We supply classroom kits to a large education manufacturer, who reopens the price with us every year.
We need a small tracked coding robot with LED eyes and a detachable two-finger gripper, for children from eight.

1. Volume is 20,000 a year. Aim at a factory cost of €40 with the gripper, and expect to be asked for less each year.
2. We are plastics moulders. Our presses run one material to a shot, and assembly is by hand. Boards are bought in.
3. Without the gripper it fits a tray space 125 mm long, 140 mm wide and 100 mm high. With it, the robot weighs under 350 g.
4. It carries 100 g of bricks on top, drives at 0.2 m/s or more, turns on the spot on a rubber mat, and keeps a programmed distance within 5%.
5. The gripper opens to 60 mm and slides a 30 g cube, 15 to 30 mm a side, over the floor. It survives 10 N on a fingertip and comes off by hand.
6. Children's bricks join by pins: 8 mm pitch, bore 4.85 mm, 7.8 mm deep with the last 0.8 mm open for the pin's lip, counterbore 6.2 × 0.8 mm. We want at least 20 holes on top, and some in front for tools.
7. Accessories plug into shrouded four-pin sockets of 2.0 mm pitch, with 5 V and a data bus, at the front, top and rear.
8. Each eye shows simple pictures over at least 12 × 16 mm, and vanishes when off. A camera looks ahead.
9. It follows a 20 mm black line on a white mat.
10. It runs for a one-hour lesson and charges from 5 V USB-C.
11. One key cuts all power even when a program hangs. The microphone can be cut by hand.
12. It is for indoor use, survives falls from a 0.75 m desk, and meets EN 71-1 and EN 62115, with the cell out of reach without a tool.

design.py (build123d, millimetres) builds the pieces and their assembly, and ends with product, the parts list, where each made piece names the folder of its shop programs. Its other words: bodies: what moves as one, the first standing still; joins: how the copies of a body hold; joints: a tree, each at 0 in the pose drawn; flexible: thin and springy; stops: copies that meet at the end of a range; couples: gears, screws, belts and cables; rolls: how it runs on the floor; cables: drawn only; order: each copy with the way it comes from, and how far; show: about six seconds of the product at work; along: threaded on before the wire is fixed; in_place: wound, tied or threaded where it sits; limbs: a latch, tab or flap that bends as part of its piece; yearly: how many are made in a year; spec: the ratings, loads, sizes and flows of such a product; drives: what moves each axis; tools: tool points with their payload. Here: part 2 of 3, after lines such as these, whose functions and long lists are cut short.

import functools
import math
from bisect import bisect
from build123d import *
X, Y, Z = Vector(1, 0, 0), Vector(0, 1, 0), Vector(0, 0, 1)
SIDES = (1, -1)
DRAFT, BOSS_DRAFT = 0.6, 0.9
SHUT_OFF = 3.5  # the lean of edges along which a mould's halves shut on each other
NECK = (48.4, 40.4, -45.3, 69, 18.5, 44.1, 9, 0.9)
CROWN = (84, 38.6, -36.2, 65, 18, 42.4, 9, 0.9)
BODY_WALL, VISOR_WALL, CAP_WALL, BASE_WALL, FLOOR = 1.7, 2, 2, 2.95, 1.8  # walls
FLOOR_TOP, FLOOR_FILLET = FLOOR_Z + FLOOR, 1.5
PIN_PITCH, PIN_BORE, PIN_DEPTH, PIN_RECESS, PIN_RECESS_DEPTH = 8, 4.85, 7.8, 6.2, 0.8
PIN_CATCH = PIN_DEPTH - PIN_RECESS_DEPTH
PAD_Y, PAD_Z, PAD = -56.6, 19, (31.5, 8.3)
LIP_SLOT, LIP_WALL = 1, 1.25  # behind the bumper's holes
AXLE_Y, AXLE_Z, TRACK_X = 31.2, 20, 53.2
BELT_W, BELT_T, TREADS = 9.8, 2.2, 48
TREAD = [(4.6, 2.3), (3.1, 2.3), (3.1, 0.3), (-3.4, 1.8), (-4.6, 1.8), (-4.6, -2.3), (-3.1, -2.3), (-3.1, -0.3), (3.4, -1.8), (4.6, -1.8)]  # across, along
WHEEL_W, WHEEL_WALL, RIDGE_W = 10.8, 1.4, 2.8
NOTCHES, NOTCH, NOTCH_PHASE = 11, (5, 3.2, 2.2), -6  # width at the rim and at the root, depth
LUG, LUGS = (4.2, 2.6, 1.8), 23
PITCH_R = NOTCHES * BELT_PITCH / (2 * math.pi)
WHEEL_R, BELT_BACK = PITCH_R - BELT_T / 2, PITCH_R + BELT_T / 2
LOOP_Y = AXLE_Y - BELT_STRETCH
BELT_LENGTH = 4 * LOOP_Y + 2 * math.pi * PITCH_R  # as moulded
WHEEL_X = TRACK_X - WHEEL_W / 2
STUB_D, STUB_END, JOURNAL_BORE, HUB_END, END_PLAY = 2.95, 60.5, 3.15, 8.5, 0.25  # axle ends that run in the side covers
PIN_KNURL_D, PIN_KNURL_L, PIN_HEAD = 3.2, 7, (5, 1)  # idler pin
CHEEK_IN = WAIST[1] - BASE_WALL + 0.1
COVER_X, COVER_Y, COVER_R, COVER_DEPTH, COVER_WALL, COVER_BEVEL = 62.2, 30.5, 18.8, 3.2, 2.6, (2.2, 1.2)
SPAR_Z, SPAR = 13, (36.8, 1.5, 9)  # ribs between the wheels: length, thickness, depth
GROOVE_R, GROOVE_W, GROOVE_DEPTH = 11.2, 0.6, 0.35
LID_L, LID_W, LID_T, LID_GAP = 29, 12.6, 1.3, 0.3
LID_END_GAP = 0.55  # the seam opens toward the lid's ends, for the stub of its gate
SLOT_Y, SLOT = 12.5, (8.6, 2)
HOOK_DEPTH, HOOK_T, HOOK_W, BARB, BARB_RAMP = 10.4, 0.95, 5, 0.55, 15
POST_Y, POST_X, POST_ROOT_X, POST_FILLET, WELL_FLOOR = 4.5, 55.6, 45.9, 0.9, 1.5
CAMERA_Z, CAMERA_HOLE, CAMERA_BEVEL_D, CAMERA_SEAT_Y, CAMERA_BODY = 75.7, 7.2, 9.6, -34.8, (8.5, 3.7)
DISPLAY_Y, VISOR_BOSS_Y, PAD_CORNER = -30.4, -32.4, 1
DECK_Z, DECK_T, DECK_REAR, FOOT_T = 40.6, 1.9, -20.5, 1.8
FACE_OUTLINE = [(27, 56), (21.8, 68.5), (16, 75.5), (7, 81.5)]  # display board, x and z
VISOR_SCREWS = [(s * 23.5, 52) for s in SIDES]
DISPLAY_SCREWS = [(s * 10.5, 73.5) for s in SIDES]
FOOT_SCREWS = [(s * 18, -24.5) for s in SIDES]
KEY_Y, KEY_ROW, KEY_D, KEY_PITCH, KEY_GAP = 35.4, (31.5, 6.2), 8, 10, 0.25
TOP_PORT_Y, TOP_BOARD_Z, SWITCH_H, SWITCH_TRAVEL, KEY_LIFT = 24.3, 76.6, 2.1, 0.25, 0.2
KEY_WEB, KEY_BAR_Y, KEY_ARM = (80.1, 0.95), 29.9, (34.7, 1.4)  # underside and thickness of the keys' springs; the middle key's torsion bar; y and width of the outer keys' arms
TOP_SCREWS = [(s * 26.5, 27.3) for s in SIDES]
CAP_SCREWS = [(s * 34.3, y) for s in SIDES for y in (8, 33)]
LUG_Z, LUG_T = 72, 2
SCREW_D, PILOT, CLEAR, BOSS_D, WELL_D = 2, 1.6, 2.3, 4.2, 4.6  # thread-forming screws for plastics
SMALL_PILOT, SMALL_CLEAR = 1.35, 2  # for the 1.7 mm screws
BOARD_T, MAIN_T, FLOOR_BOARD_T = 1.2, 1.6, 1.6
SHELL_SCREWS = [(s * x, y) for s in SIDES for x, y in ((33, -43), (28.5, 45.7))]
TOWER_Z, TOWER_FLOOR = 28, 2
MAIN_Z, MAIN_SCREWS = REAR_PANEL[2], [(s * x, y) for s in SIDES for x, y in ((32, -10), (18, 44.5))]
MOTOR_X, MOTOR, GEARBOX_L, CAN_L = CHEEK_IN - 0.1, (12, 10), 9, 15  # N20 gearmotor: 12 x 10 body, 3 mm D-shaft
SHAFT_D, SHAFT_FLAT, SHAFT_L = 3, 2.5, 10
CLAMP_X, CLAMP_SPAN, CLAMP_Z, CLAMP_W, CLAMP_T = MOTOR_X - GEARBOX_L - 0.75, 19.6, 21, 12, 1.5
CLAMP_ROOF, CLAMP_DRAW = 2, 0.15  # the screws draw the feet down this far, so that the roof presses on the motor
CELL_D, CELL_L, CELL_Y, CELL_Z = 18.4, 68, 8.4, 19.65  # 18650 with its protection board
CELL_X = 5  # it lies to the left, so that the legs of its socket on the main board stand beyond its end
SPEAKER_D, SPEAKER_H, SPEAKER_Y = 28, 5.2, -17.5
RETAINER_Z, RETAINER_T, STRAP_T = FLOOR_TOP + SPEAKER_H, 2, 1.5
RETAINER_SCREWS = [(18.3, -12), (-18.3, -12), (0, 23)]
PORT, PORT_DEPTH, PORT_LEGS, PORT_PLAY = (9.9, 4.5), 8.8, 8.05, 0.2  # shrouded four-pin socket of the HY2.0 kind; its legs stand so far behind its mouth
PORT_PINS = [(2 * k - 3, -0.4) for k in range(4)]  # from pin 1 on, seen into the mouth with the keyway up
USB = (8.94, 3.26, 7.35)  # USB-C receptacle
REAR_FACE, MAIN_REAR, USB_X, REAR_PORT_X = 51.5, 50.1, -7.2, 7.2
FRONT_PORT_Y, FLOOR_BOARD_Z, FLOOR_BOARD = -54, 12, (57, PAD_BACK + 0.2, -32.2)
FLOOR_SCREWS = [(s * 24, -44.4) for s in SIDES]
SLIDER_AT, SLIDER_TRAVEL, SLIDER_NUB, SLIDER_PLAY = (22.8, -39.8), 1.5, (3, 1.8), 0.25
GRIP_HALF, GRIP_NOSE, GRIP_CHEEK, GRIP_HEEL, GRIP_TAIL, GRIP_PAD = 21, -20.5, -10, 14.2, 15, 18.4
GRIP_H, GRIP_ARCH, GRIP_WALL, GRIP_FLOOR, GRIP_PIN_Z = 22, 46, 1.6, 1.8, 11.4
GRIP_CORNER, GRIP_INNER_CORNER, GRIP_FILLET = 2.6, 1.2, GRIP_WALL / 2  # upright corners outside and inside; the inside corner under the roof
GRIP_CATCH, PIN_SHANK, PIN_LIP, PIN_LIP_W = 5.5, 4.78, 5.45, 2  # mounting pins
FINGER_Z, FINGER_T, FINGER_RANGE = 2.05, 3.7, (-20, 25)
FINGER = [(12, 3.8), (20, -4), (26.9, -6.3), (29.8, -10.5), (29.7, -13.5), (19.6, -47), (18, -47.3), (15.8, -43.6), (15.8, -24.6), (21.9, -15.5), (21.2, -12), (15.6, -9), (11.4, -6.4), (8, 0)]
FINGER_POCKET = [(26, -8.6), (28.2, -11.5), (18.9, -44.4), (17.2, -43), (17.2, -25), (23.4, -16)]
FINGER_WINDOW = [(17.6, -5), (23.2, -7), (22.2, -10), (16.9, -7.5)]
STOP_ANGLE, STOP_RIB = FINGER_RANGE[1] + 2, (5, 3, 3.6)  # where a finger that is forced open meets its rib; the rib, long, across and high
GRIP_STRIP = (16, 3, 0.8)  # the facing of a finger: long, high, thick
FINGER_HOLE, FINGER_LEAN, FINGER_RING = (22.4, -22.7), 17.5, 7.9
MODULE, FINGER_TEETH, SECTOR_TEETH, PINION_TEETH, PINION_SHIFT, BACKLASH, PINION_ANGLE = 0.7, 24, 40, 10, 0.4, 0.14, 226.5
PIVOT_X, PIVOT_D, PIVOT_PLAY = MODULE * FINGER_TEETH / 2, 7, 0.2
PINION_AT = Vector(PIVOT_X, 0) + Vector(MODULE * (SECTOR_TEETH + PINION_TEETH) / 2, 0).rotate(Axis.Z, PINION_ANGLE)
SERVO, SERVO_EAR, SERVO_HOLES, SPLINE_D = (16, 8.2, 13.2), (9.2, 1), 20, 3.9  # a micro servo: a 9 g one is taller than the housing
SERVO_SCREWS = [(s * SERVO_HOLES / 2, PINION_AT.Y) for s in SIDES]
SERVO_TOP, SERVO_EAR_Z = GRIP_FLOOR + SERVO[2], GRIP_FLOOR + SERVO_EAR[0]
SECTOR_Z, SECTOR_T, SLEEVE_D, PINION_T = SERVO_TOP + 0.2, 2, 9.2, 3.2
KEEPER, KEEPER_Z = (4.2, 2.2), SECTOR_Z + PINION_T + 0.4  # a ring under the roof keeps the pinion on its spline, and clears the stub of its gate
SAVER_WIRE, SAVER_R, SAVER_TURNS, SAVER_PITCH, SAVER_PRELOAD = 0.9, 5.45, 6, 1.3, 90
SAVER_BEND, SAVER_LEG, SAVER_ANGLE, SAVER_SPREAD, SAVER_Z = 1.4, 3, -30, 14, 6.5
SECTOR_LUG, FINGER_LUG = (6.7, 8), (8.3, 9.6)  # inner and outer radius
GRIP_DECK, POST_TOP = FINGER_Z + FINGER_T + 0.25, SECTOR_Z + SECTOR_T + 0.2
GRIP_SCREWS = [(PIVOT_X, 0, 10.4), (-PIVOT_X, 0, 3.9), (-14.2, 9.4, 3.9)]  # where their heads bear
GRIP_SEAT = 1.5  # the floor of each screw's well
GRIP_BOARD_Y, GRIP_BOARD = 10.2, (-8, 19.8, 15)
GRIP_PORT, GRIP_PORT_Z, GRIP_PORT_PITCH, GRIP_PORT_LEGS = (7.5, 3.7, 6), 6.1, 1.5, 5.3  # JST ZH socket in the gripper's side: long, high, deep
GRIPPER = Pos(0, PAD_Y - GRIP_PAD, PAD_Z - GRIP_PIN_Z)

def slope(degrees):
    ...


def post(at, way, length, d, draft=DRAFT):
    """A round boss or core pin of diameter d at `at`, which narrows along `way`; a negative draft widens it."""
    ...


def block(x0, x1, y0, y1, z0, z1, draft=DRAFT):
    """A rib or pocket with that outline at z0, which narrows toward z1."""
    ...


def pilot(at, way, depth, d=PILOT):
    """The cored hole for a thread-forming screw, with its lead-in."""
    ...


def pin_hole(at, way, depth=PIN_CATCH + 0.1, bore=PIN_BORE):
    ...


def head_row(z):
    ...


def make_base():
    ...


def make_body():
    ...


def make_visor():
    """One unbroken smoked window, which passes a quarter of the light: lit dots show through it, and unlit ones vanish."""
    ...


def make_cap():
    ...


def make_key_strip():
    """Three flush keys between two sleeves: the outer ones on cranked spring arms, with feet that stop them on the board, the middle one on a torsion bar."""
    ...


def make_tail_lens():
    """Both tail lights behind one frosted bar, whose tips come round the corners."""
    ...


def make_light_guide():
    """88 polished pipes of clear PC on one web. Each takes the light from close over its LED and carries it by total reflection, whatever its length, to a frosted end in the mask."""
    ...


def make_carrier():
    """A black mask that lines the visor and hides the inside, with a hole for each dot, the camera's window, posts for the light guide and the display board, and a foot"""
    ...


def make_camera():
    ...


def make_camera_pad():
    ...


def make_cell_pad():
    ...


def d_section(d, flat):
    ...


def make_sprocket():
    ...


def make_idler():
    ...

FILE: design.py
def idler_pin_profile():
    (head, high), length = PIN_HEAD, STUB_END - CHEEK_IN
    return [(0, -high), (head / 2 - 0.3, -high), (head / 2, -high + 0.3), (head / 2, 0), (PIN_KNURL_D / 2, 0), (PIN_KNURL_D / 2, PIN_KNURL_L - 0.4), (STUB_D / 2, PIN_KNURL_L),
            (STUB_D / 2, length - 0.4), (STUB_D / 2 - 0.3, length), (0, length)]


def make_idler_pin():
    with BuildPart() as pin:
        with BuildSketch(Plane.XZ):
            Polygon(*idler_pin_profile(), align=None)
        revolve(axis=Axis.Z)
    return pin.part


def on_belt(share, radius):
    """A place on the loop, that share of its length up and back from its foremost point. x is across, y along, z outward."""
    wrap = math.pi * PITCH_R
    half, run = divmod((share * BELT_LENGTH + wrap / 2) % BELT_LENGTH, BELT_LENGTH / 2)
    return Rot(180 * half, 0, 0) * Pos(0, max(run - wrap, 0) - LOOP_Y, 0) * Rot(180 - 180 * min(run / wrap, 1), 0, 0) * Pos(0, 0, radius)


@functools.cache
def make_left_belt():
    """With +x outward. Stretched on the wheels, its lugs have their pitch; it is drawn as moulded, 2% short, so its ends sink into their rims"""
    base, tip, high = LUG
    with BuildPart() as bar:
        with BuildSketch() as outline:
            Polygon(*TREAD, align=None)
            fillet([v for v in outline.vertices() if abs(v.X) > 4 or abs(v.Y) < 2], 0.7)
        extrude(amount=1.5)
    with BuildPart() as lug:
        with BuildSketch(Plane.YZ.offset(RIDGE_W / 2 + 0.25)):
            Polygon((-base / 2, 0.3), (-tip / 2, -high), (tip / 2, -high), (base / 2, 0.3), align=None)
        extrude(amount=(BELT_W - RIDGE_W) / 2 - 0.25)
        mirror(about=Plane.YZ)
    with BuildPart() as belt:
        with BuildSketch(Plane.YZ):
            SlotCenterToCenter(2 * LOOP_Y, 2 * BELT_BACK)
            SlotCenterToCenter(2 * LOOP_Y, 2 * WHEEL_R, mode=Mode.SUBTRACT)
        extrude(amount=BELT_W / 2, both=True)
        add([on_belt((k + 0.5) / TREADS, BELT_BACK - 0.6) * bar.part for k in range(TREADS)])
        add([on_belt((k + NOTCH_PHASE * NOTCHES / 360) / LUGS, WHEEL_R) * lug.part for k in range(LUGS)])
        with BuildSketch(Plane.YZ):
            SlotCenterToCenter(2 * LOOP_Y, 2 * AXLE_Z)
        extrude(amount=BELT_W, both=True, mode=Mode.INTERSECT)
    return belt.part


@functools.cache
def make_right_belt():
    with BuildPart() as belt:
        add(mirror(make_left_belt(), about=Plane.YZ, mode=Mode.PRIVATE))
    return belt.part


WELL_DEPTH = COVER_X - POST_X - WELL_FLOOR
HOOK_X = SLOT_Y - SLOT[1] / 2


def cover_wells():
    return [post((t * POST_Y, 0, -WELL_DEPTH), Z, WELL_DEPTH + 1, WELL_D - 0.3, -1) for t in SIDES]


@functools.cache
def make_side_cover():
    """z = 0 is its outer face."""
    (wide, deep), hub = COVER_BEVEL, WHEEL_X + HUB_END + END_PLAY - COVER_X
    long, thick, depth = SPAR

    def oval(r, z):
        with BuildSketch(Plane.XY.offset(z)) as outline:
            SlotCenterToCenter(2 * COVER_Y, 2 * r)
        return outline.sketch

    with BuildPart() as cover:
        extrude(oval(COVER_R, -COVER_DEPTH), amount=COVER_DEPTH)
        chamfer(cover.faces().sort_by(Axis.Z)[-1].edges(), wide, deep, reference=cover.faces().sort_by(Axis.Z)[-1])
        fillet(cover.edges().group_by(Axis.Z)[2], 1.2)
        extrude(oval(COVER_R - 1.8, -COVER_DEPTH), amount=COVER_DEPTH - COVER_WALL, taper=30, mode=Mode.SUBTRACT)
        with BuildSketch():
            SlotCenterToCenter(2 * COVER_Y, 2 * GROOVE_R + GROOVE_W)
            SlotCenterToCenter(2 * COVER_Y, 2 * GROOVE_R - GROOVE_W, mode=Mode.SUBTRACT)
        extrude(amount=-GROOVE_DEPTH, mode=Mode.SUBTRACT)
        # behind the face: spars between the wheels with their ties to the screw wells, the wells, catches and axle sockets
        add([p for t in SIDES for p in (block(-long / 2, long / 2, t * SPAR_Z - thick / 2, t * SPAR_Z + thick / 2, -2, -depth),
                                        block(t * POST_Y - thick / 2, t * POST_Y + thick / 2, -SPAR_Z, SPAR_Z, -2, POST_X - COVER_X))])
        add([p for t in SIDES for p in (post((t * POST_Y, 0, -1), -Z, COVER_X - POST_X, WELL_D + 2.4), post((t * AXLE_Y, 0, -1), -Z, -hub - 1, 5.7),
                                        block(t * (HOOK_X + 0.05), t * (HOOK_X + 1.35), -HOOK_W / 2 - 0.5, HOOK_W / 2 + 0.5, -2, -HOOK_DEPTH))])
        with BuildSketch():
            SlotCenterToCenter(LID_L, LID_W)
        extrude(amount=-LID_T, mode=Mode.SUBTRACT)
        add([p for t in SIDES for p in (post((t * POST_Y, 0, 0), -Z, 9, CLEAR, 0), post((t * POST_Y, 0, POST_X - COVER_X), -Z, 1, BOSS_D + 0.25, -10),
                                        post((t * AXLE_Y, 0, hub), Z, STUB_END - COVER_X - hub + 0.4, JOURNAL_BORE + 0.05), post((t * AXLE_Y, 0, hub), Z, 0.4, JOURNAL_BORE + 0.6, 45),
                                        block(t * (HOOK_X - 2.2), t * (HOOK_X + 0.08), -HOOK_W / 2 - 0.3, HOOK_W / 2 + 0.3, -1, -COVER_WALL, 0))] + cover_wells(), mode=Mode.SUBTRACT)
    return cover.part


@functools.cache
def make_cover_lid():
    """Snaps over the cover's screws. The hooks are moulded through its two slots, by which it is also prised out; they narrow, for the mould's halves to shut along their edges."""
    catch, face = -HOOK_DEPTH - 0.02, HOOK_X + 0.13
    tip = catch - BARB * slope(BARB_RAMP)
    narrow = HOOK_W / 2 + (tip - 2 + LID_T) * slope(SHUT_OFF)
    with BuildPart() as lid:
        with BuildSketch():
            SlotCenterToCenter(LID_L - 2 * (LID_END_GAP - LID_GAP), LID_W - 2 * LID_GAP)
            with Locations((SLOT_Y, 0), (-SLOT_Y, 0)):
                RectangleRounded(SLOT[1], SLOT[0], 0.7, mode=Mode.SUBTRACT)
        extrude(amount=-LID_T)
        with BuildSketch(Plane.XZ):
            Polygon((HOOK_X - HOOK_T - 0.15, -LID_T), (HOOK_X - HOOK_T, tip - 1.4), (HOOK_X - 0.1, tip - 1.4), (face + BARB, tip - 0.25), (face + BARB, tip), (face, catch), (HOOK_X, -LID_T), align=None)
            mirror(about=Plane.YZ)
        extrude(amount=HOOK_W / 2 + 0.1, both=True)
        add([block(-20, 20, s * narrow, s * HOOK_W, tip - 2, -LID_T, SHUT_OFF) for s in SIDES], mode=Mode.SUBTRACT)
    return lid.part


# ---- Drives and supply ----

def make_gearmotor():
    """z = 0 is the gearbox's face; behind it the can, the encoder's board with its plug, and the magnet disc."""
    tail = -GEARBOX_L - CAN_L
    with BuildPart() as motor:
        with Locations(*((0, 0, z) for z in (-0.5, -GEARBOX_L / 2, 0.5 - GEARBOX_L))):
            Box(*MOTOR, 1)
        add([post((x, y, 0), -Z, GEARBOX_L, d, 0) for x, y, d in ((4.6, 3.6, 2), (-4.6, -3.6, 2), (0, 0, 5.6), (-2.6, 1.8, 5.4), (2.6, -1.8, 5.4))] + [post((0, 0, 0), Z, 0.7, 4, 0)])
        with BuildSketch(Plane.XY.offset(-GEARBOX_L)):
            Circle(MOTOR[0] / 2)
            Rectangle(*MOTOR, mode=Mode.INTERSECT)
        extrude(amount=-CAN_L)
        add([block(-6, 6, -6, 9, tail, tail - 1.2, 0), block(-5.3, 5.3, 5.4, 9, tail - 1.2, tail - 5.7, 0), post((0, 0, tail), -Z, 3, 1, 0), post((0, 0, tail - 2.4), -Z, 2.5, 9, 0)])
        add(post((0, 0, 1), -Z, 4, SHAFT_D + 0.06, 0), mode=Mode.SUBTRACT)
    return motor.part


def make_gearmotor_shaft():
    with BuildPart() as shaft:
        add(post((0, 0, -2.95), Z, 4.9, SHAFT_D, 0))
        extrude(d_section(SHAFT_D, SHAFT_FLAT), amount=SHAFT_L)
    return shaft.part


def clamp_tunnel():
    """The room for the motor. Its sides lean, for the mould's halves to shut on."""
    high = AXLE_Z + MOTOR[1] / 2 - CLAMP_Z
    half = MOTOR[0] / 2 + 0.1 + high * slope(SHUT_OFF)
    return block(-9, 9, -half, half, 0, high, SHUT_OFF)


@functools.cache
def make_motor_clamp():
    """A saddle over the motor; z = 0 is the underside of its feet."""
    half, high, end = MOTOR[0] / 2 + 0.1, AXLE_Z + MOTOR[1] / 2 - CLAMP_Z, CLAMP_SPAN / 2 + 2.4
    with BuildPart() as clamp:
        with BuildSketch():
            RectangleRounded(CLAMP_W, 2 * half + 3, 1)
        extrude(amount=high + CLAMP_ROOF, taper=1)
        with BuildSketch():
            SlotOverall(2 * end, 5.6, rotation=90)
        extrude(amount=CLAMP_T)
        add(clamp_tunnel(), mode=Mode.SUBTRACT)
        add([post((0, t * CLAMP_SPAN / 2, 0), Z, 2, CLEAR, 0) for t in SIDES], mode=Mode.SUBTRACT)
    return clamp.part


def strap_section(r):
    with BuildSketch(Plane.YZ) as section:
        with Locations((CELL_Y, CELL_Z)):
            Circle(r)
            Rectangle(3 * r, r, align=(Align.CENTER, Align.MAX), mode=Mode.SUBTRACT)
            Polygon((-r, 0), (-r - 0.2, RETAINER_Z - CELL_Z), (r + 0.2, RETAINER_Z - CELL_Z), (r, 0), align=None)
    return section.sketch


@functools.cache
def make_cell_retainer():
    """A strap over the cell, whose front foot also holds the speaker down."""
    (ear_x, ear_y), _, (_, heel_y) = RETAINER_SCREWS
    with BuildPart() as retainer:
        extrude(strap_section(CELL_D / 2 + STRAP_T), amount=10, both=True)
        add(block(-8, 8, -10, 30, RETAINER_Z, MAIN_Z, 1), mode=Mode.INTERSECT)
        with BuildSketch(Plane.XY.offset(RETAINER_Z)):
            with Locations((0, ear_y)):
                SlotCenterToCenter(2 * ear_x, 7)
            with Locations((0, (SPEAKER_Y - 3 + heel_y + 3) / 2)):
                RectangleRounded(16, heel_y - SPEAKER_Y + 6, 3)
            with Locations(*RETAINER_SCREWS):
                Circle(CLEAR / 2, mode=Mode.SUBTRACT)
        extrude(amount=RETAINER_T)
        extrude(strap_section(CELL_D / 2), amount=10, both=True, mode=Mode.SUBTRACT)
    return retainer.part


def make_cell():
    with BuildPart() as cell:
        Cylinder(CELL_D / 2, CELL_L)
        fillet(cell.edges().filter_by(GeomType.CIRCLE), 1)
    return cell.part


def make_speaker():
    with BuildPart() as speaker:
        with BuildSketch(Plane.XZ):
            r = SPEAKER_D / 2
            Polygon((0, 1.6), (r - 2, 0.6), (r - 2, 0), (r, 0), (r, 2.2), (8, 3), (8, SPEAKER_H), (0, SPEAKER_H), align=None)
        revolve(axis=Axis.Z)
    return speaker.part


def make_antenna():
    with BuildPart() as antenna:
        Box(32, 9, 0.3, align=(Align.CENTER, Align.CENTER, Align.MIN))
    return antenna.part


def make_port_socket():
    """z = 0 is its mouth and it lies toward -z; the keyway is on its +y side."""
    wide, high = PORT
    with BuildPart() as socket:
        Box(wide, high, PORT_DEPTH, align=(Align.CENTER, Align.CENTER, Align.MAX))
        add([block(-wide / 2 + 0.6, wide / 2 - 0.6, -high / 2 + 0.5, high / 2 - 0.6, 0, -6, 0), block(-3, 3, 0, high, 0, -4.5, 0)], mode=Mode.SUBTRACT)
        add([post((*at, -6), Z, 3.6, 0.5, 0) for at in PORT_PINS])
    return socket.part


def make_top_socket():
    """The upright socket of the same family, 6 high."""
    wide, high = PORT
    with BuildPart() as socket:
        Box(wide, high, 6, align=(Align.CENTER, Align.CENTER, Align.MIN))
        add([block(-wide / 2 + 0.6, wide / 2 - 0.6, -high / 2 + 0.5, high / 2 - 0.6, 6, 1.4, 0), block(-3, 3, 0, high, 6, 2.5, 0)], mode=Mode.SUBTRACT)
        add([post((*at, 1.4), Z, 3.4, 0.5, 0) for at in PORT_PINS])
    return socket.part


def make_port_plug():
    wide, high = PORT
    with BuildPart() as plug:
        add([block(-wide / 2 + 0.62, wide / 2 - 0.62, -high / 2 + 0.52, high / 2 - 0.62, -6, 0, 0), block(-wide / 2, wide / 2, -high / 2, high / 2, 0, 2, 0), block(-2.8, 2.8, 0, high / 2, -4, 0, 0)])
        add([post((*at, -6), Z, 4, 0.48, 0) for at in PORT_PINS], mode=Mode.SUBTRACT)
    return plug.part


GRIP_PORT_PINS = [(GRIP_PORT_PITCH * (k - 1.5), 0) for k in range(4)]


def make_gripper_socket():
    """z = 0 is its mouth and it lies toward -z."""
    long, high, deep = GRIP_PORT
    with BuildPart() as socket:
        Box(long, high, deep, align=(Align.CENTER, Align.CENTER, Align.MAX))
        add(block(-long / 2 + 0.5, long / 2 - 0.5, -high / 2 + 0.5, high / 2 - 0.5, 0, -3.2, 0), mode=Mode.SUBTRACT)
        add([post((*at, -3.2), Z, 2.6, 0.5, 0) for at in GRIP_PORT_PINS])
    return socket.part


def make_gripper_plug():
    long, high, _ = GRIP_PORT
    with BuildPart() as plug:
        add([block(-long / 2 + 0.52, long / 2 - 0.52, -high / 2 + 0.52, high / 2 - 0.52, -3.2, 0, 0), block(-long / 2, long / 2, -high / 2 + 0.3, high / 2 - 0.3, 0, 1.8, 0)])
        add([post((*at, -3.2), Z, 2.9, 0.48, 0) for at in GRIP_PORT_PINS], mode=Mode.SUBTRACT)
    return plug.part


def make_usb_socket():
    wide, high, deep = USB
    with BuildPart() as socket:
        with BuildSketch():
            RectangleRounded(wide, high, 1.3)
        extrude(amount=-deep)
        with BuildSketch():
            RectangleRounded(8.34, 2.56, 1.1)
            Rectangle(6.7, 0.7, mode=Mode.SUBTRACT)
        extrude(amount=-6.2, mode=Mode.SUBTRACT)
    return socket.part


SWITCH_BODY, SWITCH_KNOB = (6.7, 2.6, 1.5), (1.3, 1.5, 0.8)  # slide switch


def make_privacy_switch():
    """It hangs under its board, with the knob toward -y."""
    (long, wide, high), (knob, _, thick) = SWITCH_BODY, SWITCH_KNOB
    with BuildPart() as switch:
        add(block(-long / 2, long / 2, -wide / 2, wide / 2, 0, -high, 0))
        add(block(-(knob + SLIDER_TRAVEL) / 2, (knob + SLIDER_TRAVEL) / 2, -wide, 0.5, -0.35, -0.45 - thick, 0), mode=Mode.SUBTRACT)
    return switch.part


def make_privacy_switch_knob():
    knob, reach, thick = SWITCH_KNOB
    with BuildPart() as part:
        add(block(-knob / 2, knob / 2, -SWITCH_BODY[1] / 2 - reach, 0.45, -0.4, -0.4 - thick, 0))
    return part.part


def make_privacy_slider():
    """Lies on the floor of the base, z = 0, with its nub through the slot and its fork round the switch's knob."""
    (long, wide), high = SLIDER_NUB, FLOOR_BOARD_Z - FLOOR_TOP - SLIDER_PLAY
    with BuildPart() as slider:
        add([block(-3.4, 3.4, -1.7, 1.2, 0, high, 0), block(-long / 2, long / 2, -wide / 2, wide / 2, 0, -FLOOR - 0.4, 0)])
        add(block(-SWITCH_KNOB[0] / 2 - 0.1, SWITCH_KNOB[0] / 2 + 0.1, -0.55, 2, high, 0.8, 0), mode=Mode.SUBTRACT)
    return slider.part


# ---- Boards, bare, each with its underside at z = 0 ----

MAIN_OUTLINE = [(-36, -14), (36, -14), (36, 41), (22, 41), (22, 48.8), (14, MAIN_REAR), (-14, MAIN_REAR), (-22, 48.8), (-22, 41), (-36, 41)]
TOP_OUTLINE = [(-29.8, 20.5), (29.8, 20.5), (29.8, 39), (-29.8, 39)]
FLOOR_OUTLINE = [(-FLOOR_BOARD[0] / 2, FLOOR_BOARD[1]), (FLOOR_BOARD[0] / 2, FLOOR_BOARD[1]), (FLOOR_BOARD[0] / 2, FLOOR_BOARD[2]), (-FLOOR_BOARD[0] / 2, FLOOR_BOARD[2])]
DISPLAY_FOOT = 43
DISPLAY_OUTLINE = [(FACE_OUTLINE[0][0], DISPLAY_FOOT), *FACE_OUTLINE, *((-x, z) for x, z in FACE_OUTLINE[::-1]), (-FACE_OUTLINE[0][0], DISPLAY_FOOT)]
GRIP_WINDOW_TOP = GRIP_PORT_Z + GRIP_PORT[0] / 2 + 0.6
GRIP_OUTLINE = [(GRIP_BOARD[0], GRIP_FLOOR), (GRIP_BOARD[1], GRIP_FLOOR), (GRIP_BOARD[1], GRIP_WINDOW_TOP - 0.8), (GRIP_BOARD[1] - 4.5, GRIP_BOARD[2]), (GRIP_BOARD[0], GRIP_BOARD[2])]
FLEX_SLOT = (0, 70.4, 13.4, 1.2)  # the camera's flat lead passes through the display board
BOARD_CORNER, BOARD_HOLE = 1, 2.2

# Where the leads plug in, in each board's own x and y
MAIN_PLUGS = {"cell": (-31.2, 2.5), "left motor": (31.5, 27), "right motor": (-31.5, 27), "floor": (-21, -10), "speaker": (24, -10), "camera": (0, -8.5), "display": (16, -10), "top": (0, 31.5), "antenna": (6, 23.5)}
DISPLAY_PLUG, TOP_PLUG, FLOOR_PLUG, SERVO_PLUG = (0, 76.5), (-14, 24), (-7.5, -35.6), (-1.5, 11)


def board(outline, thickness, holes=(), slot=None):
    with BuildPart() as pcb:
        with BuildSketch() as shape:
            Polygon(*outline, align=None)
            fillet(shape.vertices(), BOARD_CORNER)
            for at, d in holes:
                with Locations(at):
                    Circle(d / 2, mode=Mode.SUBTRACT)
            if slot:
                with Locations(slot[:2]):
                    SlotOverall(*slot[2:], mode=Mode.SUBTRACT)
        extrude(amount=thickness)
    return pcb.part


def make_main_board():
    return board(MAIN_OUTLINE, MAIN_T, [(at, BOARD_HOLE) for at in MAIN_SCREWS])


def make_display_board():
    return board(DISPLAY_OUTLINE, BOARD_T, [(at, BOARD_HOLE) for at in VISOR_SCREWS] + [(at, SMALL_CLEAR) for at in DISPLAY_SCREWS], FLEX_SLOT)


def make_top_board():
    return board(TOP_OUTLINE, BOARD_T, [(at, SMALL_CLEAR) for at in TOP_SCREWS])


def make_floor_board():
    return board(FLOOR_OUTLINE, FLOOR_BOARD_T, [(at, SMALL_CLEAR) for at in FLOOR_SCREWS])


def make_gripper_board():
    return board(GRIP_OUTLINE, BOARD_T)


# ---- Gripper ----

def gear(teeth, shift=0.0, phase=0.0):
    """Involute teeth of 20 degrees; one of them points `phase` degrees from +x."""
    pressure, pitch = math.radians(20), MODULE * teeth / 2
    base, root, tip = pitch * math.cos(pressure), pitch - MODULE * (1.25 - shift), pitch + MODULE * (1 + shift - 0.1 * bool(shift))
    involute = lambda r: math.tan(a := math.acos(min(base / r, 1))) - a
    half = lambda r: math.degrees((MODULE * (math.pi / 2 + 2 * shift * math.tan(pressure)) - BACKLASH / 2) / (2 * pitch) + involute(pitch) - involute(r))
    polar = lambda r, a: Vector(r, 0).rotate(Axis.Z, a)
    with BuildSketch() as outline:
        with BuildLine():
            for k in range(teeth):
                at, radii = phase + 360 * k / teeth, [base + (tip - base) * t for t in (0, 0.2, 0.55, 1)]
                rising, falling = [polar(r, at - half(r)) for r in radii], [polar(r, at + half(r)) for r in radii[::-1]]
                following = at + 360 / teeth - half(base)
                Spline(rising)
                Line(rising[-1], falling[0])
                Spline(falling)
                Polyline(falling[-1], polar(root, at + half(base) + 0.5), polar(root, following - 0.5), polar(base, following))
        make_face()
    return outline.sketch


def spline_section(d):
    with BuildSketch() as section:
        Polygon(*(Vector(d / 2 - 0.2 * (k % 2), 0).rotate(Axis.Z, 9 * k) for k in range(40)), align=None)
    return section.sketch


def grip_plan(inset=0.0, z=0.0):
    half = GRIP_HALF - inset
    with BuildSketch(Plane.XY.offset(z)) as outline:
        with BuildLine():
            ThreePointArc((-half, GRIP_CHEEK + 0.4 * inset), (0, GRIP_NOSE + inset), (half, GRIP_CHEEK + 0.4 * inset))
            Line((half, GRIP_CHEEK + 0.4 * inset), (half, GRIP_HEEL - inset))
            ThreePointArc((half, GRIP_HEEL - inset), (0, GRIP_TAIL - inset), (-half, GRIP_HEEL - inset))
            Line((-half, GRIP_HEEL - inset), (-half, GRIP_CHEEK + 0.4 * inset))
        make_face()
        fillet(outline.vertices(), max(GRIP_CORNER - inset, GRIP_INNER_CORNER))
    return outline.sketch.face()


def grip_arch(drop):
    return post((0, -30, GRIP_H - GRIP_ARCH), Y, 60, 2 * (GRIP_ARCH - drop), 0)


@functools.cache
def grip_skin(wall=0.0):
    with BuildPart() as solid:
        loft([grip_plan(wall, GRIP_FLOOR - wall), grip_plan(wall + 0.25, GRIP_H + 1)])
        add(grip_arch(wall), mode=Mode.INTERSECT)
        top = solid.faces().sort_by(Axis.Z)[-1]
        if wall:
            fillet(top.edges(), GRIP_FILLET)
        else:
            chamfer(top.edges(), 1.1, 3, reference=top)
    return solid.part


def grip_openings():
    """The fingers' slots and the window of the socket. Their sides lean, for the mould's halves to shut on"""
    slots = [block(s * 14, s * 23, -19.5, 4.8, 0, GRIP_DECK + 0.1, SHUT_OFF) for s in SIDES]
    return slots + [block(18.2, 23, GRIP_BOARD_Y - GRIP_PORT[1] - 0.8, GRIP_BOARD_Y + BOARD_T + 0.8, 0, GRIP_WINDOW_TOP, SHUT_OFF)]


def grip_board_slot():
    return block(GRIP_BOARD[0] - 0.15, 16, GRIP_BOARD_Y - 0.12, GRIP_BOARD_Y + BOARD_T + 0.12, GRIP_FLOOR, GRIP_BOARD[2] + 0.2, 0)


def grip_pin_holes():
    """Two for the mounting pins; the blind one between them cores out the pad."""
    return [pin_hole((s * PIN_PITCH, GRIP_PAD, GRIP_PIN_Z), -Y, GRIP_CATCH + 0.1) for s in SIDES] + [pin_hole((0, GRIP_PAD, GRIP_PIN_Z), -Y, GRIP_PAD - GRIP_TAIL)]


@functools.cache
def make_gripper_cover():
    with BuildPart() as fittings:  # screw bosses, ribs that keep the following finger and the sector down, the pinion's keeper, and the board's slots
        add([post((x, y, z + GRIP_SEAT), Z, GRIP_H - z, BOSS_D - 0.2, -DRAFT) for x, y, z in GRIP_SCREWS])
        add([block(x - 0.65, x + 0.65, -5, 5, GRIP_H, z) for x, z in ((-PIVOT_X, GRIP_DECK), (PIVOT_X, POST_TOP + 0.05))])
        add([block(x - 0.65, x + 0.65, GRIP_BOARD_Y - 1.6, GRIP_TAIL, GRIP_H, GRIP_BOARD[2] - 0.9) for x in (-3.5, 12.5)])
        add(post(PINION_AT + Z * KEEPER_Z, Z, GRIP_H - KEEPER_Z, KEEPER[0], -DRAFT))
        add([grip_board_slot(), post(PINION_AT + Z * KEEPER_Z, Z, GRIP_H - KEEPER_Z, KEEPER[1])], mode=Mode.SUBTRACT)
        add(grip_skin(GRIP_WALL / 2), mode=Mode.INTERSECT)
    with BuildPart() as hatching:
        with BuildSketch(Plane.XY.offset(GRIP_H - 1)):
            with Locations((0, 3.4)):
                with Locations(Rot(0, 0, 45)):
                    with GridLocations(0, 1.5, 1, 15):
                        Rectangle(30, 0.5)
                RectangleRounded(7.6, 19, 2.8, mode=Mode.INTERSECT)
                SlotOverall(8.4, 3.8, rotation=90)
                SlotOverall(7.4, 2.8, rotation=90, mode=Mode.SUBTRACT)
        extrude(amount=2)
        with BuildSketch(Plane.XY.offset(GRIP_H - 1)):
            with Locations((0, 3.4)):
                RectangleRounded(8, 19.4, 3)
                RectangleRounded(7.2, 18.6, 2.6, mode=Mode.SUBTRACT)
        extrude(amount=2)
        add(grip_arch(0.25), mode=Mode.SUBTRACT)
    with BuildPart() as cover:
        add(grip_skin())
        with BuildSketch(Plane.XZ.offset(-GRIP_PAD)):  # the pad that meets the bumper, and leaves room under it for the lead to turn
            with Locations((0, GRIP_PIN_Z)):
                SlotCenterToCenter(2 * PIN_PITCH, PAD[1])
        extrude(amount=GRIP_PAD - GRIP_HEEL + 0.4, taper=-1)
        add(grip_skin(GRIP_WALL), mode=Mode.SUBTRACT)
        add(fittings.part)
        add(grip_openings(), mode=Mode.SUBTRACT)
        add([*grip_pin_holes(), *(pilot((x, y, z + GRIP_SEAT), Z, 16.2 - z) for x, y, z in GRIP_SCREWS)], mode=Mode.SUBTRACT)
        add(hatching.part, mode=Mode.SUBTRACT)
    return cover.part


def grip_wells():
    return [post((x, y, z), -Z, z + 1, WELL_D - 0.3, -1) for x, y, z in GRIP_SCREWS]


def lead_in(at, way, d):
    """A chamfer of 0.3 at the mouth of a bore."""
    return post(at, way, 0.4, d + 0.6, 45)


def finger_stops():
    """A rib behind each finger's root, which it meets before a tooth can reach the servo. One would graze a screw boss, and is tied to it"""
    (long, across, high), (root, knee), (x, y, _) = STOP_RIB, (Vector(corner) - X * PIVOT_X for corner in FINGER[:2]), GRIP_SCREWS[2]
    edge = knee - root
    along = edge.normalized()
    at = (root + edge * 0.7 - along * (long - across) / 2 + Z.cross(along) * across / 2).rotate(Axis.Z, STOP_ANGLE)
    with BuildPart() as ribs:
        with BuildSketch(Plane.XY.offset(GRIP_FLOOR)):
            with Locations((PIVOT_X + at.X, at.Y)):
                SlotOverall(long, across, rotation=STOP_ANGLE + math.degrees(math.atan2(edge.Y, edge.X)))
        extrude(amount=high, taper=DRAFT)
        mirror(about=Plane.YZ)
        add(block(x - 2.6, x - 0.3, y - 4.5, y - 1.9, GRIP_FLOOR, GRIP_FLOOR + high))
    return ribs.part


@functools.cache
def make_gripper_floor():
    """All that moves is built up on it, and the cover goes on last."""
    (long, wide, _), servo_y, tops = SERVO, PINION_AT.Y, (POST_TOP, GRIP_DECK, GRIP_DECK)
    with BuildPart() as floor:
        extrude(grip_plan(), amount=GRIP_FLOOR)
        chamfer(floor.faces().sort_by(Axis.Z)[0].edges(), 0.5)
        # hollow pivots with thrust collars and sockets for the cover's bosses, the servo's posts and ribs, and lugs for the board
        add([post((x, y, GRIP_FLOOR), Z, top - GRIP_FLOOR, PIVOT_D) for (x, y, _), top in zip(GRIP_SCREWS, tops)])
        chamfer([edge for top in set(tops) for edge in floor.edges().filter_by_position(Axis.Z, top - 0.01, top + 0.01).filter_by(GeomType.CIRCLE)], 0.3)
        add([post((s * PIVOT_X, 0, GRIP_FLOOR), Z, FINGER_Z - GRIP_FLOOR - 0.05, SLEEVE_D + 3, 0) for s in SIDES])
        add([post((x, y, SERVO_EAR_Z), -Z, SERVO_EAR_Z - GRIP_FLOOR, SERVO_HOLES - long - 0.4, -DRAFT) for x, y in SERVO_SCREWS])
        add([block(-1.8, 1.8, servo_y + s * (wide / 2 + 0.1), servo_y + s * (wide / 2 + 1.3), GRIP_FLOOR, GRIP_FLOOR + 2.4, 0) for s in SIDES])
        add([block(a, b, GRIP_BOARD_Y - 1.3, GRIP_BOARD_Y + BOARD_T + 1.1, GRIP_FLOOR, GRIP_FLOOR + 1.2, 0) for a, b in ((GRIP_BOARD[0] - 1.6, -5), (9.3, 11.3))])
        add(finger_stops())
        add([grip_board_slot(), *grip_wells(), *(pilot((x, y, SERVO_EAR_Z), -Z, 6, SMALL_PILOT) for x, y in SERVO_SCREWS)], mode=Mode.SUBTRACT)
        add([p for (x, y, z), top in zip(GRIP_SCREWS, tops) for p in (post((x, y, 0), Z, top, CLEAR, 0), post((x, y, z + GRIP_SEAT), Z, top - z, BOSS_D - 0.05, -1.2), lead_in((x, y, top), -Z, BOSS_D + 0.1))],
            mode=Mode.SUBTRACT)
    return floor.part


def fan(first, last, radius=20):
    """All that lies between two directions from the origin."""
    with BuildSketch() as wedge:
        Polygon((0, 0), *(Vector(radius, 0).rotate(Axis.Z, first + (last - first) * k / 3) for k in range(4)), align=None)
    return wedge.sketch


def saver_lug(inner, outer):
    """It is a little wider than the gap between the saver spring's legs, so that they pinch it."""
    apex = (SAVER_BEND - SAVER_WIRE / 2 + 0.2) / math.sin(math.radians(SAVER_SPREAD))
    with BuildSketch() as lug:
        Circle(outer)
        Circle(inner, mode=Mode.SUBTRACT)
        add(Rot(0, 0, SAVER_ANGLE) * Pos(-apex, 0) * fan(-SAVER_SPREAD, SAVER_SPREAD), mode=Mode.INTERSECT)
    return lug.sketch


def timing_mark(radius, angle, z):
    """A dimple that is set against its mate's, with the servo in the middle of its travel."""
    return post(Vector(radius, 0, z).rotate(Axis.Z, angle), -Z, 0.3, 0.9, 30)


@functools.cache
def make_grip_strip():
    """Glued to the flat of a finger, where bare ABS would slip on a cube."""
    long, high, thick = GRIP_STRIP
    with BuildPart() as strip:
        with BuildSketch():
            RectangleRounded(long, high, PAD_CORNER)
        extrude(amount=thick)
    return strip.part


def finger(phase, bore):
    """The left finger about its pivot, with the teeth that turn its mate."""
    shift, step = Pos(-PIVOT_X, 0), 360 / FINGER_TEETH
    holes = [shift * Pos(*FINGER_HOLE) * Rot(0, 0, -FINGER_LEAN) * Pos(0, -PIN_PITCH * k) for k in (0, 1)]
    with BuildSketch() as pockets:
        with Locations(shift):
            Polygon(*FINGER_POCKET[::-1], align=None)
        fillet(pockets.vertices(), 0.5)
        with Locations(*holes):
            Circle(FINGER_RING / 2, mode=Mode.SUBTRACT)
    with BuildPart() as part:
        with BuildSketch() as blade:
            with Locations(shift):
                Polygon(*FINGER[::-1], align=None)
            fillet([v for v in blade.vertices() if v.X > 5], 1.2)
        extrude(amount=FINGER_T)
        chamfer(part.edges().filter_by(Plane.XY), 0.35)
        with BuildSketch():
            add(gear(FINGER_TEETH, phase=phase))
            add(fan(180 - 2.5 * step - phase, 180 + 2.5 * step + phase), mode=Mode.INTERSECT)
            Circle(bore / 2 + 1.7)
        extrude(amount=FINGER_T)
        with BuildSketch() as window:
            with Locations(shift):
                Polygon(*FINGER_WINDOW[::-1], align=None)
            fillet(window.vertices(), 0.7)
            Circle(bore / 2)
        extrude(amount=FINGER_T, mode=Mode.SUBTRACT)
        for z, way in ((0, Z), (FINGER_T, -Z)):
            extrude([f.moved(Pos(0, 0, z)) for f in pockets.faces() if f.area > 2], amount=1.1, dir=way, mode=Mode.SUBTRACT)
            add([lead_in((0, 0, z), way, bore), *(pin_hole(hole.position + Z * z, way, FINGER_T) for hole in holes)], mode=Mode.SUBTRACT)
        add(timing_mark(6.9, 180, FINGER_T), mode=Mode.SUBTRACT)
    return part.part


@functools.cache
def make_driven_finger():
    """It sits on the drive sector's sleeve, and the saver spring carries it by its lug."""
    with BuildPart() as part:
        add(finger(0, SLEEVE_D + PIVOT_PLAY + 0.05))
        extrude(Pos(0, 0, FINGER_T) * saver_lug(*FINGER_LUG), amount=SECTOR_Z - 0.2 - FINGER_Z - FINGER_T, dir=Z, taper=0.55)
    return part.part


@functools.cache
def make_following_finger():
    with BuildPart() as part:
        add(mirror(finger(180 / FINGER_TEETH, PIVOT_D + PIVOT_PLAY), about=Plane.YZ, mode=Mode.PRIVATE))
    return part.part


@functools.cache
def make_drive_sector():
    """z = 0 is the underside of its teeth; its sleeve runs down through the saver spring and the driven finger"""
    step, length = 360 / SECTOR_TEETH, SECTOR_Z - FINGER_Z
    with BuildPart() as sector:
        with BuildSketch():
            add(gear(SECTOR_TEETH, -PINION_SHIFT, PINION_ANGLE))
            add(fan(PINION_ANGLE - 3.5 * step, PINION_ANGLE + 3.5 * step), mode=Mode.INTERSECT)
            add(saver_lug(SAVER_R - 1, SECTOR_LUG[1]))
            Circle(SAVER_R + SAVER_WIRE / 2)
        extrude(amount=SECTOR_T)
        add(post((0, 0, -length), Z, length, SLEEVE_D, -0.55))
        chamfer(sector.faces().sort_by(Axis.Z)[0].edges(), 0.3)
        extrude(saver_lug(*SECTOR_LUG), amount=SECTOR_Z - GRIP_DECK, dir=-Z, taper=0.55)
        add([post((0, 0, -length), Z, length + SECTOR_T, PIVOT_D + PIVOT_PLAY), lead_in((0, 0, -length), Z, PIVOT_D + PIVOT_PLAY), timing_mark(11.6, PINION_ANGLE, SECTOR_T)], mode=Mode.SUBTRACT)
    return sector.part


SAVER_WIND = 360 * SAVER_TURNS + 2 * SAVER_SPREAD


def saver_path():
    """Leg, bend, coil, bend and leg. The coil starts on +x at z = 0."""
    coil = Edge.make_helix(SAVER_PITCH, SAVER_PITCH * SAVER_WIND / 360, SAVER_R)
    ends = []
    for at, way in ((coil @ 0, -(coil % 0)), (coil @ 1, coil % 1)):
        out = Vector(at.X, at.Y).normalized()
        knee = at + (way + out) * SAVER_BEND
        ends.append([Edge.make_tangent_arc(at, way, knee), Edge.make_line(knee, knee + out * SAVER_LEG)])
    return Wire([*ends[0], coil, *ends[1]])


@functools.cache
def make_saver_spring():
    path = saver_path()
    with BuildPart() as spring:
        with BuildSketch(Plane(path @ 0, z_dir=path % 0)):
            Circle(SAVER_WIRE / 2)
        sweep(path=path)
    return spring.part


@functools.cache
def make_pinion():
    """A gap between its teeth faces the sector's middle tooth."""
    with BuildPart() as pinion:
        with BuildSketch():
            add(gear(PINION_TEETH, PINION_SHIFT, PINION_ANGLE + 180 + 180 / PINION_TEETH))
        extrude(amount=PINION_T)
        extrude(spline_section(SPLINE_D - 0.04), amount=PINION_T - 0.9, dir=Z, mode=Mode.SUBTRACT)  # tight on the servo's 20-tooth spline
        add([lead_in((0, 0, 0), Z, SPLINE_D - 0.2), timing_mark(2, PINION_ANGLE + 180, PINION_T)], mode=Mode.SUBTRACT)
    return pinion.part


def make_servo():
    """It stands on z = 0, output upward."""
    (long, wide, high), (ear_z, ear) = SERVO, SERVO_EAR
    with BuildPart() as servo:
        add([block(-long / 2, long / 2, -wide / 2, wide / 2, 0, high, 0), block(-SERVO_HOLES / 2 - 1.6, SERVO_HOLES / 2 + 1.6, -2, 2, ear_z, ear_z + ear, 0)])
        add([post((PINION_AT.X, 0, high), -Z, 2, 3.06, 0), *(post((x, 0, ear_z), Z, ear, SMALL_CLEAR, 0) for x, _ in SERVO_SCREWS)], mode=Mode.SUBTRACT)
    return servo.part


def make_servo_output():
    with BuildPart() as output:
        extrude(spline_section(SPLINE_D).moved(Pos(0, 0, 0.1)), amount=SECTOR_Z - SERVO_TOP + PINION_T - 1, dir=Z)
        add(post((0, 0, 0.1), -Z, 2.05, 3, 0))
    return output.part


def make_mounting_pin():
    """A slit pin for the brick standard's holes: z = 0 is the middle of its collar. The barb on the short end stays in the gripper's wall;
    the lip on the long end clicks in behind the bumper's bore, and its slanted back lets go at some 14 N."""
    r, lip, collar, slit = PIN_SHANK / 2, PIN_LIP / 2, PIN_RECESS_DEPTH - 0.05, 2.3
    with BuildPart() as pin:
        with BuildSketch(Plane.XZ):
            Polygon((0, -GRIP_CATCH - 1.1), (r - 0.15, -GRIP_CATCH - 1.1), (r + 0.42, -GRIP_CATCH - 0.2), (r + 0.42, -GRIP_CATCH), (r, -GRIP_CATCH), (r, -collar),
                    (PIN_RECESS / 2 - 0.15, -collar), (PIN_RECESS / 2 - 0.15, collar), (r, collar),
                    (r, PIN_CATCH - 0.05), (lip, PIN_CATCH + 0.25), (lip, PIN_CATCH + 0.35), (r - 0.05, PIN_CATCH + LIP_SLOT - 0.1), (0, PIN_CATCH + LIP_SLOT - 0.1), align=None)
        revolve(axis=Axis.Z)
        with BuildSketch(Plane.XY.offset(PIN_CATCH - 0.05)):  # the lip stands only on the crest of each arm, so that its ends clear the bore
            Circle(PIN_LIP)
            Circle(r, mode=Mode.SUBTRACT)
            Rectangle(2 * PIN_LIP, PIN_LIP_W, mode=Mode.SUBTRACT)
        extrude(amount=LIP_SLOT, mode=Mode.SUBTRACT)
        with BuildSketch(Plane.XZ):
            with Locations((0, collar + 4.4), (0, -collar - 4.4)):
                RectangleRounded(slit, 8.8, 0.5)
        extrude(amount=4, both=True, taper=-1, mode=Mode.SUBTRACT)
        add([block(-4, 4, s * (r - 0.2), s * 4, -9, 9, 0) for s in SIDES], mode=Mode.SUBTRACT)  # the flats run through the collar, and one takes the gate
    return pin.part


def make_screw(d, length):
    """Pan head thread-forming screw with a cross recess."""
    with BuildPart() as screw:
        with BuildSketch(Plane.XZ):
            Polygon((0, -length), (0.1 * d, -length), (d / 2, 0.8 * d - length), (d / 2, 0), (0.95 * d, 0), (0.95 * d, 0.48 * d), (0.65 * d, 0.83 * d), (0, 0.83 * d), align=None)
        revolve(axis=Axis.Z)
        with BuildSketch(Plane.XY.offset(0.83 * d)):
            Rectangle(d, 0.22 * d)
            Rectangle(0.22 * d, d)
        extrude(amount=-0.5 * d, mode=Mode.SUBTRACT)
    return screw.part


def facing(at, way, across=None):
    """A place whose z points along `way`."""
    return Plane(at, x_dir=across or (Y if abs(way.X) else X), z_dir=way).location


def wheel_place(s, y):
    """A notch points forward, turned by the belt's phase."""
    return facing((s * WHEEL_X, y, AXLE_Z), X * s, (-Y).rotate(Axis.X, -NOTCH_PHASE))


SWITCH_AT = Vector(SLIDER_AT[0] + SLIDER_TRAVEL / 2, SLIDER_AT[1] + 1.45 + SWITCH_BODY[1] / 2, FLOOR_BOARD_Z)
ANTENNA_AT, REAR_LEAN = Vector(0, head_row(66)[5] - BODY_WALL, 66), math.degrees(math.atan2(NECK[5] - CROWN[5], CROWN[0] - NECK[0]))
FRONT_PORT_AT, REAR_PORT_AT = Vector(0, FRONT_PORT_Y, FLOOR_BOARD_Z - PORT[1] / 2), Vector(REAR_PORT_X, REAR_FACE, MAIN_Z - PORT[1] / 2)
GRIP_PORT_AT = Vector(GRIP_BOARD[1], GRIP_BOARD_Y - GRIP_PORT[1] / 2, GRIP_PORT_Z)
FRONT_PORT, REAR_PORT, TOP_PORT = facing(FRONT_PORT_AT, -Y, -X), facing(REAR_PORT_AT, Y), Pos(0, TOP_PORT_Y, TOP_BOARD_Z)
GRIP_SOCKET, GRIP_BOARD_PLACE = facing(GRIP_PORT_AT, X, Z), facing((0, GRIP_BOARD_Y + BOARD_T, 0), -Y)

if __name__ == "__main__":
    screw_8, screw_6, screw_5 = make_screw(SCREW_D, 8), make_screw(SCREW_D, 6), make_screw(1.7, 5)
    motor, shaft, pin, socket, peg = make_gearmotor(), make_gearmotor_shaft(), make_idler_pin(), make_port_socket(), make_mounting_pin()
    assembly = Compound(children=[
        Pos() * make_base(),  # Base-1
        Pos() * make_body(),  # Body-1
        Pos() * make_visor(),  # Visor-1
        Pos() * make_cap(),  # Cap-1
        Pos() * make_key_strip(),  # Key strip-1
        Pos() * make_tail_lens(),  # Tail lens-1
        Pos() * make_light_guide(),  # Eye light guide-1
        Pos() * make_carrier(),  # Display carrier-1
        facing((0, DISPLAY_Y + BOARD_T, 0), -Y) * make_display_board(),  # Display board-1
        facing((0, CAMERA_SEAT_Y, CAMERA_Z), -Y) * make_camera(),  # Camera-1
        facing((0, DISPLAY_Y, CAMERA_Z + 0.5), -Y) * make_camera_pad(),  # Camera pad-1
        Pos(0, 0, TOP_BOARD_Z - BOARD_T) * make_top_board(),  # Top board-1
        TOP_PORT * make_top_socket(),  # Top port-1
        Pos(ANTENNA_AT) * Rot(90 + REAR_LEAN, 0, 0) * make_antenna(),  # Antenna-1
        Pos(0, 0, MAIN_Z) * make_main_board(),  # Main board-1
        facing((USB_X, REAR_FACE, MAIN_Z - USB[1] / 2), Y) * make_usb_socket(),  # USB socket-1
        Pos(0, 0, FLOOR_BOARD_Z) * make_floor_board(),  # Floor board-1
        FRONT_PORT * socket,  # Port socket-1
        REAR_PORT * socket,  # Port socket-2
        FRONT_PORT * make_port_plug(),  # Port plug-1
        Pos(SWITCH_AT) * make_privacy_switch(),  # Privacy switch-1
        Pos(SWITCH_AT - X * SLIDER_TRAVEL / 2) * make_privacy_switch_knob(),  # Privacy switch knob-1
        Pos(*SLIDER_AT, FLOOR_TOP) * make_privacy_slider(),  # Privacy slider-1
        Pos(0, SPEAKER_Y, FLOOR_TOP) * make_speaker(),  # Speaker-1
        Pos(0, CELL_Y, FLOOR_TOP) * make_cell_pad(),  # Cell pad-1
        facing((CELL_X, CELL_Y, CELL_Z), X) * make_cell(),  # Cell-1
        Pos() * make_cell_retainer(),  # Cell retainer-1
        *[facing((s * MOTOR_X, AXLE_Y, AXLE_Z), X * s, Y * s) * motor for s in SIDES],  # Gearmotor
        *[wheel_place(s, AXLE_Y) * Pos(0, 0, MOTOR_X - WHEEL_X) * shaft for s in SIDES],  # Gearmotor shaft
        *[Pos(s * CLAMP_X, AXLE_Y, CLAMP_Z) * make_motor_clamp() for s in SIDES],  # Motor clamp
        *[wheel_place(s, AXLE_Y) * make_sprocket() for s in SIDES],  # Sprocket
        *[wheel_place(s, -AXLE_Y) * make_idler() for s in SIDES],  # Idler
        *[facing((s * CHEEK_IN, -AXLE_Y, AXLE_Z), X * s) * pin for s in SIDES],  # Idler pin
        Pos(TRACK_X, 0, AXLE_Z) * make_left_belt(),  # Left belt-1
        Pos(-TRACK_X, 0, AXLE_Z) * make_right_belt(),  # Right belt-1
        *[facing((s * COVER_X, 0, AXLE_Z), X * s) * make_side_cover() for s in SIDES],  # Side cover
        *[facing((s * COVER_X, 0, AXLE_Z), X * s) * make_cover_lid() for s in SIDES],  # Cover lid
        *[facing((x, y, TOWER_Z - TOWER_FLOOR), -Z) * screw_8 for x, y in SHELL_SCREWS],  # Shell screw
        *[facing((x, y, LUG_Z), -Z) * screw_8 for x, y in CAP_SCREWS],  # Cap screw
        *[facing((s * (POST_X + WELL_FLOOR), t * POST_Y, AXLE_Z), X * s) * screw_8 for s in SIDES for t in SIDES],  # Cover screw
        *[facing((x, DISPLAY_Y + BOARD_T, z), Y) * screw_8 for x, z in VISOR_SCREWS],  # Visor screw
        *[Pos(s * CLAMP_X, AXLE_Y + t * CLAMP_SPAN / 2, CLAMP_Z + CLAMP_T) * screw_6 for s in SIDES for t in SIDES],  # Clamp screw
        *[Pos(x, y, RETAINER_Z + RETAINER_T) * screw_6 for x, y in RETAINER_SCREWS],  # Retainer screw
        *[Pos(x, y, MAIN_Z + MAIN_T) * screw_6 for x, y in MAIN_SCREWS],  # Main board screw
        *[Pos(x, y, DECK_Z + FOOT_T) * screw_6 for x, y in FOOT_SCREWS],  # Carrier screw
        *[facing((x, DISPLAY_Y + BOARD_T, z), Y) * screw_5 for x, z in DISPLAY_SCREWS],  # Display screw
        *[facing((x, y, TOP_BOARD_Z - BOARD_T), -Z) * screw_5 for x, y in TOP_SCREWS],  # Top board screw
        *[Pos(x, y, FLOOR_BOARD_Z + FLOOR_BOARD_T) * screw_5 for x, y in FLOOR_SCREWS],  # Floor board screw
        GRIPPER * make_gripper_cover(),  # Gripper cover-1
        GRIPPER * make_gripper_floor(),  # Gripper floor-1
        GRIPPER * Pos(PIVOT_X, 0, FINGER_Z) * make_driven_finger(),  # Driven finger-1
        GRIPPER * Pos(-PIVOT_X, 0, FINGER_Z) * make_following_finger(),  # Following finger-1
        *[GRIPPER * facing((s * FINGER[7][0], (FINGER[7][1] + FINGER[8][1]) / 2, FINGER_Z + FINGER_T / 2), -X * s) * make_grip_strip() for s in SIDES],  # Grip strip
        GRIPPER * Pos(PIVOT_X, 0, SECTOR_Z) * make_drive_sector(),  # Drive sector-1
        GRIPPER * Pos(PIVOT_X, 0, SAVER_Z) * Rot(0, 0, SAVER_ANGLE - SAVER_SPREAD) * make_saver_spring(),  # Saver spring-1
        GRIPPER * Pos(PINION_AT + Z * SECTOR_Z) * make_pinion(),  # Pinion-1
        GRIPPER * Pos(0, PINION_AT.Y, GRIP_FLOOR) * make_servo(),  # Servo-1
        GRIPPER * Pos(PINION_AT + Z * SERVO_TOP) * make_servo_output(),  # Servo output-1
        GRIPPER * GRIP_BOARD_PLACE * make_gripper_board(),  # Gripper board-1
        GRIPPER * GRIP_SOCKET * make_gripper_socket(),  # Gripper socket-1
        GRIPPER * GRIP_SOCKET * make_gripper_plug(),  # Gripper plug-1
        *[GRIPPER * facing((s * PIN_PITCH, GRIP_PAD, GRIP_PIN_Z), Y) * peg for s in SIDES],  # Mounting pin
        *[GRIPPER * Pos(x, y, SERVO_EAR_Z + SERVO_EAR[1]) * screw_5 for x, y in SERVO_SCREWS],  # Servo screw
        *[GRIPPER * facing(at, -Z) * screw_6 for at in GRIP_SCREWS],  # Gripper screw
    ])


def made(folder, material, finish):
    return {"folder": folder, "material": material, "finish": finish}


def bought(name, material, finish, grams):
    return {"bought": name, "material": material, "finish": finish, "grams": grams}


def copies(name, count):
    return [f"{name}-{k + 1}" for k in range(count)]


def put(names, way, travel):
    return {"put": [names] if isinstance(names, str) else names, "from": list(way), "travel": travel}


def lead(d, finish, *points):
    """A lead on the frame through those points; a point may bring its own direction."""
    spots = [Vector(p[:3]) for p in points]
    ways = [Vector(p[3]) if len(p) > 3 else (spots[min(k + 1, len(spots) - 1)] - spots[max(k - 1, 0)]) for k, p in enumerate(points)]
    return {"d": d, "finish": finish, "through": [["frame", list(p), list(w.normalized())] for p, w in zip(spots, ways)]}


def wires(d, colours, first, last, *points):
    """Wires side by side; the step from one to the next is `first` at one plug and `last` at the other."""
    steps = [first + (last - first) * (k / (len(points) - 1)) for k in range(len(points))]
    return [lead(d, f"{colour} plastic", *((*(Vector(p[:3]) + step * (n - (len(colours) - 1) / 2)), *p[3:]) for p, step in zip(points, steps))) for n, colour in enumerate(colours)]


def into_main(name):
    return [(*MAIN_PLUGS[name], MAIN_Z + MAIN_T + height, -Z) for height in (5.5, 0.5)]


def on_gripper(x, y, z):
    return tuple((GRIPPER * Pos(x, y, z)).position)

def gripper_lead():
    """Four wires turn to the left in the gap behind the gripper, stack up under its pad, and go round its corner into its socket."""
    back, side, wires = FRONT_PORT_AT - Y * 2, Vector(on_gripper(*GRIP_PORT_AT)) + X * 1.8, []
    gap_y = (back.Y + on_gripper(0, GRIP_TAIL, 0)[1]) / 2 - 1.1
    for k, ((pin_x, pin_y), (pin_z, _), colour) in enumerate(zip(PORT_PINS, GRIP_PORT_PINS, BUS_COLOURS)):
        start, end, z = back - X * pin_x - Z * pin_y, side + Z * pin_z, back.Z + 1.1 * (k - 1)
        wires.append(lead(0.8, f"{colour} plastic", (*start, -Y), (start.X + 3.5, gap_y, z, X), (12, gap_y, z, X), (end.X, gap_y, (z + end.Z) / 2, X + Z * 0.25),
                          (end.X + 3.8, (gap_y + end.Y) / 2, end.Z - 0.4, Z * 0.2 - Y), (*end, -X)))
    return wires


def key_range(lever):
    return [0, round(math.degrees((KEY_LIFT + SWITCH_TRAVEL) / lever), 1)]


def hinge(name, at, axis, **more):
    return {"name": name, "type": "hinge", "on": "frame", "moves": name, "at": list(at), "axis": list(axis), **more}


BLUE, WHITE, BLACK = "#4a8af0 plastic", "white plastic", "black plastic"
GEARMOTOR, SERVO_NAME, SWITCH = "N20 gear motor 75:1, 6 V 1 W, with Hall encoder", "micro servo 2 g, 5 V 1 W, 270 degrees of travel, with potentiometer", "slide switch SPDT 0.3 A"
TRACKS = [("left", 1, 1, "Left belt-1"), ("right", -1, 2, "Right belt-1")]
FINGER_RATIO = SECTOR_TEETH / PINION_TEETH
BEHIND_DISPLAY = DISPLAY_Y + BOARD_T
BUS_COLOURS = ("black", "red", "white", "yellow")
POWER_LEVER, KEY_LEVER, KEY_ROOT_Z = 10, 15, KEY_WEB[0] + KEY_WEB[1] / 2
KEY_ROOT_X = KEY_PITCH + KEY_LEVER

product = {
    "name": "Tracked coding robot with LED eyes",
    "yearly": 20000,
    "pieces": {
        "Base": made("base", "ABS", BLUE),
        "Body": made("body", "ABS", WHITE),
        "Visor": made("visor", "PC", "#18181a clear"),
        "Cap": made("cap", "ABS", BLUE),
        "Key strip": made("key_strip", "ABS", BLUE),
        "Tail lens": made("tail_lens", "PC", "#f2f2f2 plastic"),
        "Eye light guide": made("light_guide", "PC", "#ffffff plastic"),
        "Display carrier": made("carrier", "ABS", "#060607 plastic"),
        "Camera pad": made("camera_pad", "foam", "black foam"),
        "Cell pad": made("cell_pad", "foam", "black foam"),
        "Cell retainer": made("cell_retainer", "ABS", WHITE),
        "Motor clamp": made("motor_clamp", "ABS", WHITE),
        "Privacy slider": made("privacy_slider", "ABS", WHITE),
        "Sprocket": made("sprocket", "acetal (POM)", WHITE),
        "Idler": made("idler", "acetal (POM)", WHITE),
        "Idler pin": made("idler_pin", "cold-heading steel C10C", "nickel"),
        "Left belt": made("left_belt", "TPE", "#2e2e30 rubber"),
        "Right belt": made("right_belt", "TPE", "#2e2e30 rubber"),
        "Side cover": made("side_cover", "ABS", WHITE),
        "Cover lid": made("cover_lid", "ABS", WHITE),
        "Main board": made("main_board", "FR4", "green"),
        "Display board": made("display_board", "FR4", "black"),
        "Top board": made("top_board", "FR4", "green"),
        "Floor board": made("floor_board", "FR4", "green"),
        "Gripper board": made("gripper_board", "FR4", "green"),
        "Gripper cover": made("gripper_cover", "ABS", WHITE),
        "Gripper floor": made("gripper_floor", "ABS", WHITE),
        "Driven finger": made("driven_finger", "ABS", BLUE),
        "Following finger": made("following_finger", "ABS", BLUE),
        "Grip strip": bought("self-adhesive TPE strip 16 x 3 x 0.8 mm, 70 Shore A, die-cut", "TPE", "#2e2e30 rubber", 0.04),
        "Pinion": made("pinion", "acetal (POM)", WHITE),
        "Drive sector": made("drive_sector", "acetal (POM)", WHITE),
        "Saver spring": {**made("saver_spring", "spring steel", "steel"), "flexible": True},
        "Mounting pin": made("mounting_pin", "acetal (POM)", BLACK),
        "Gearmotor": bought(GEARMOTOR, "steel", "steel", 14),
        "Gearmotor shaft": bought(GEARMOTOR, "steel", "steel", 0.65),
        "Servo": bought(SERVO_NAME, "PC", "#2a4fa0 plastic", 2.1),
        "Servo output": bought(SERVO_NAME, "acetal (POM)", WHITE, 0.1),
        "Cell": bought("lithium-ion pack 3.7 V 2000 mAh 6 A, one 18650 with protection board, thermistor and lead", "steel", "#3c9a58 plastic", 44),
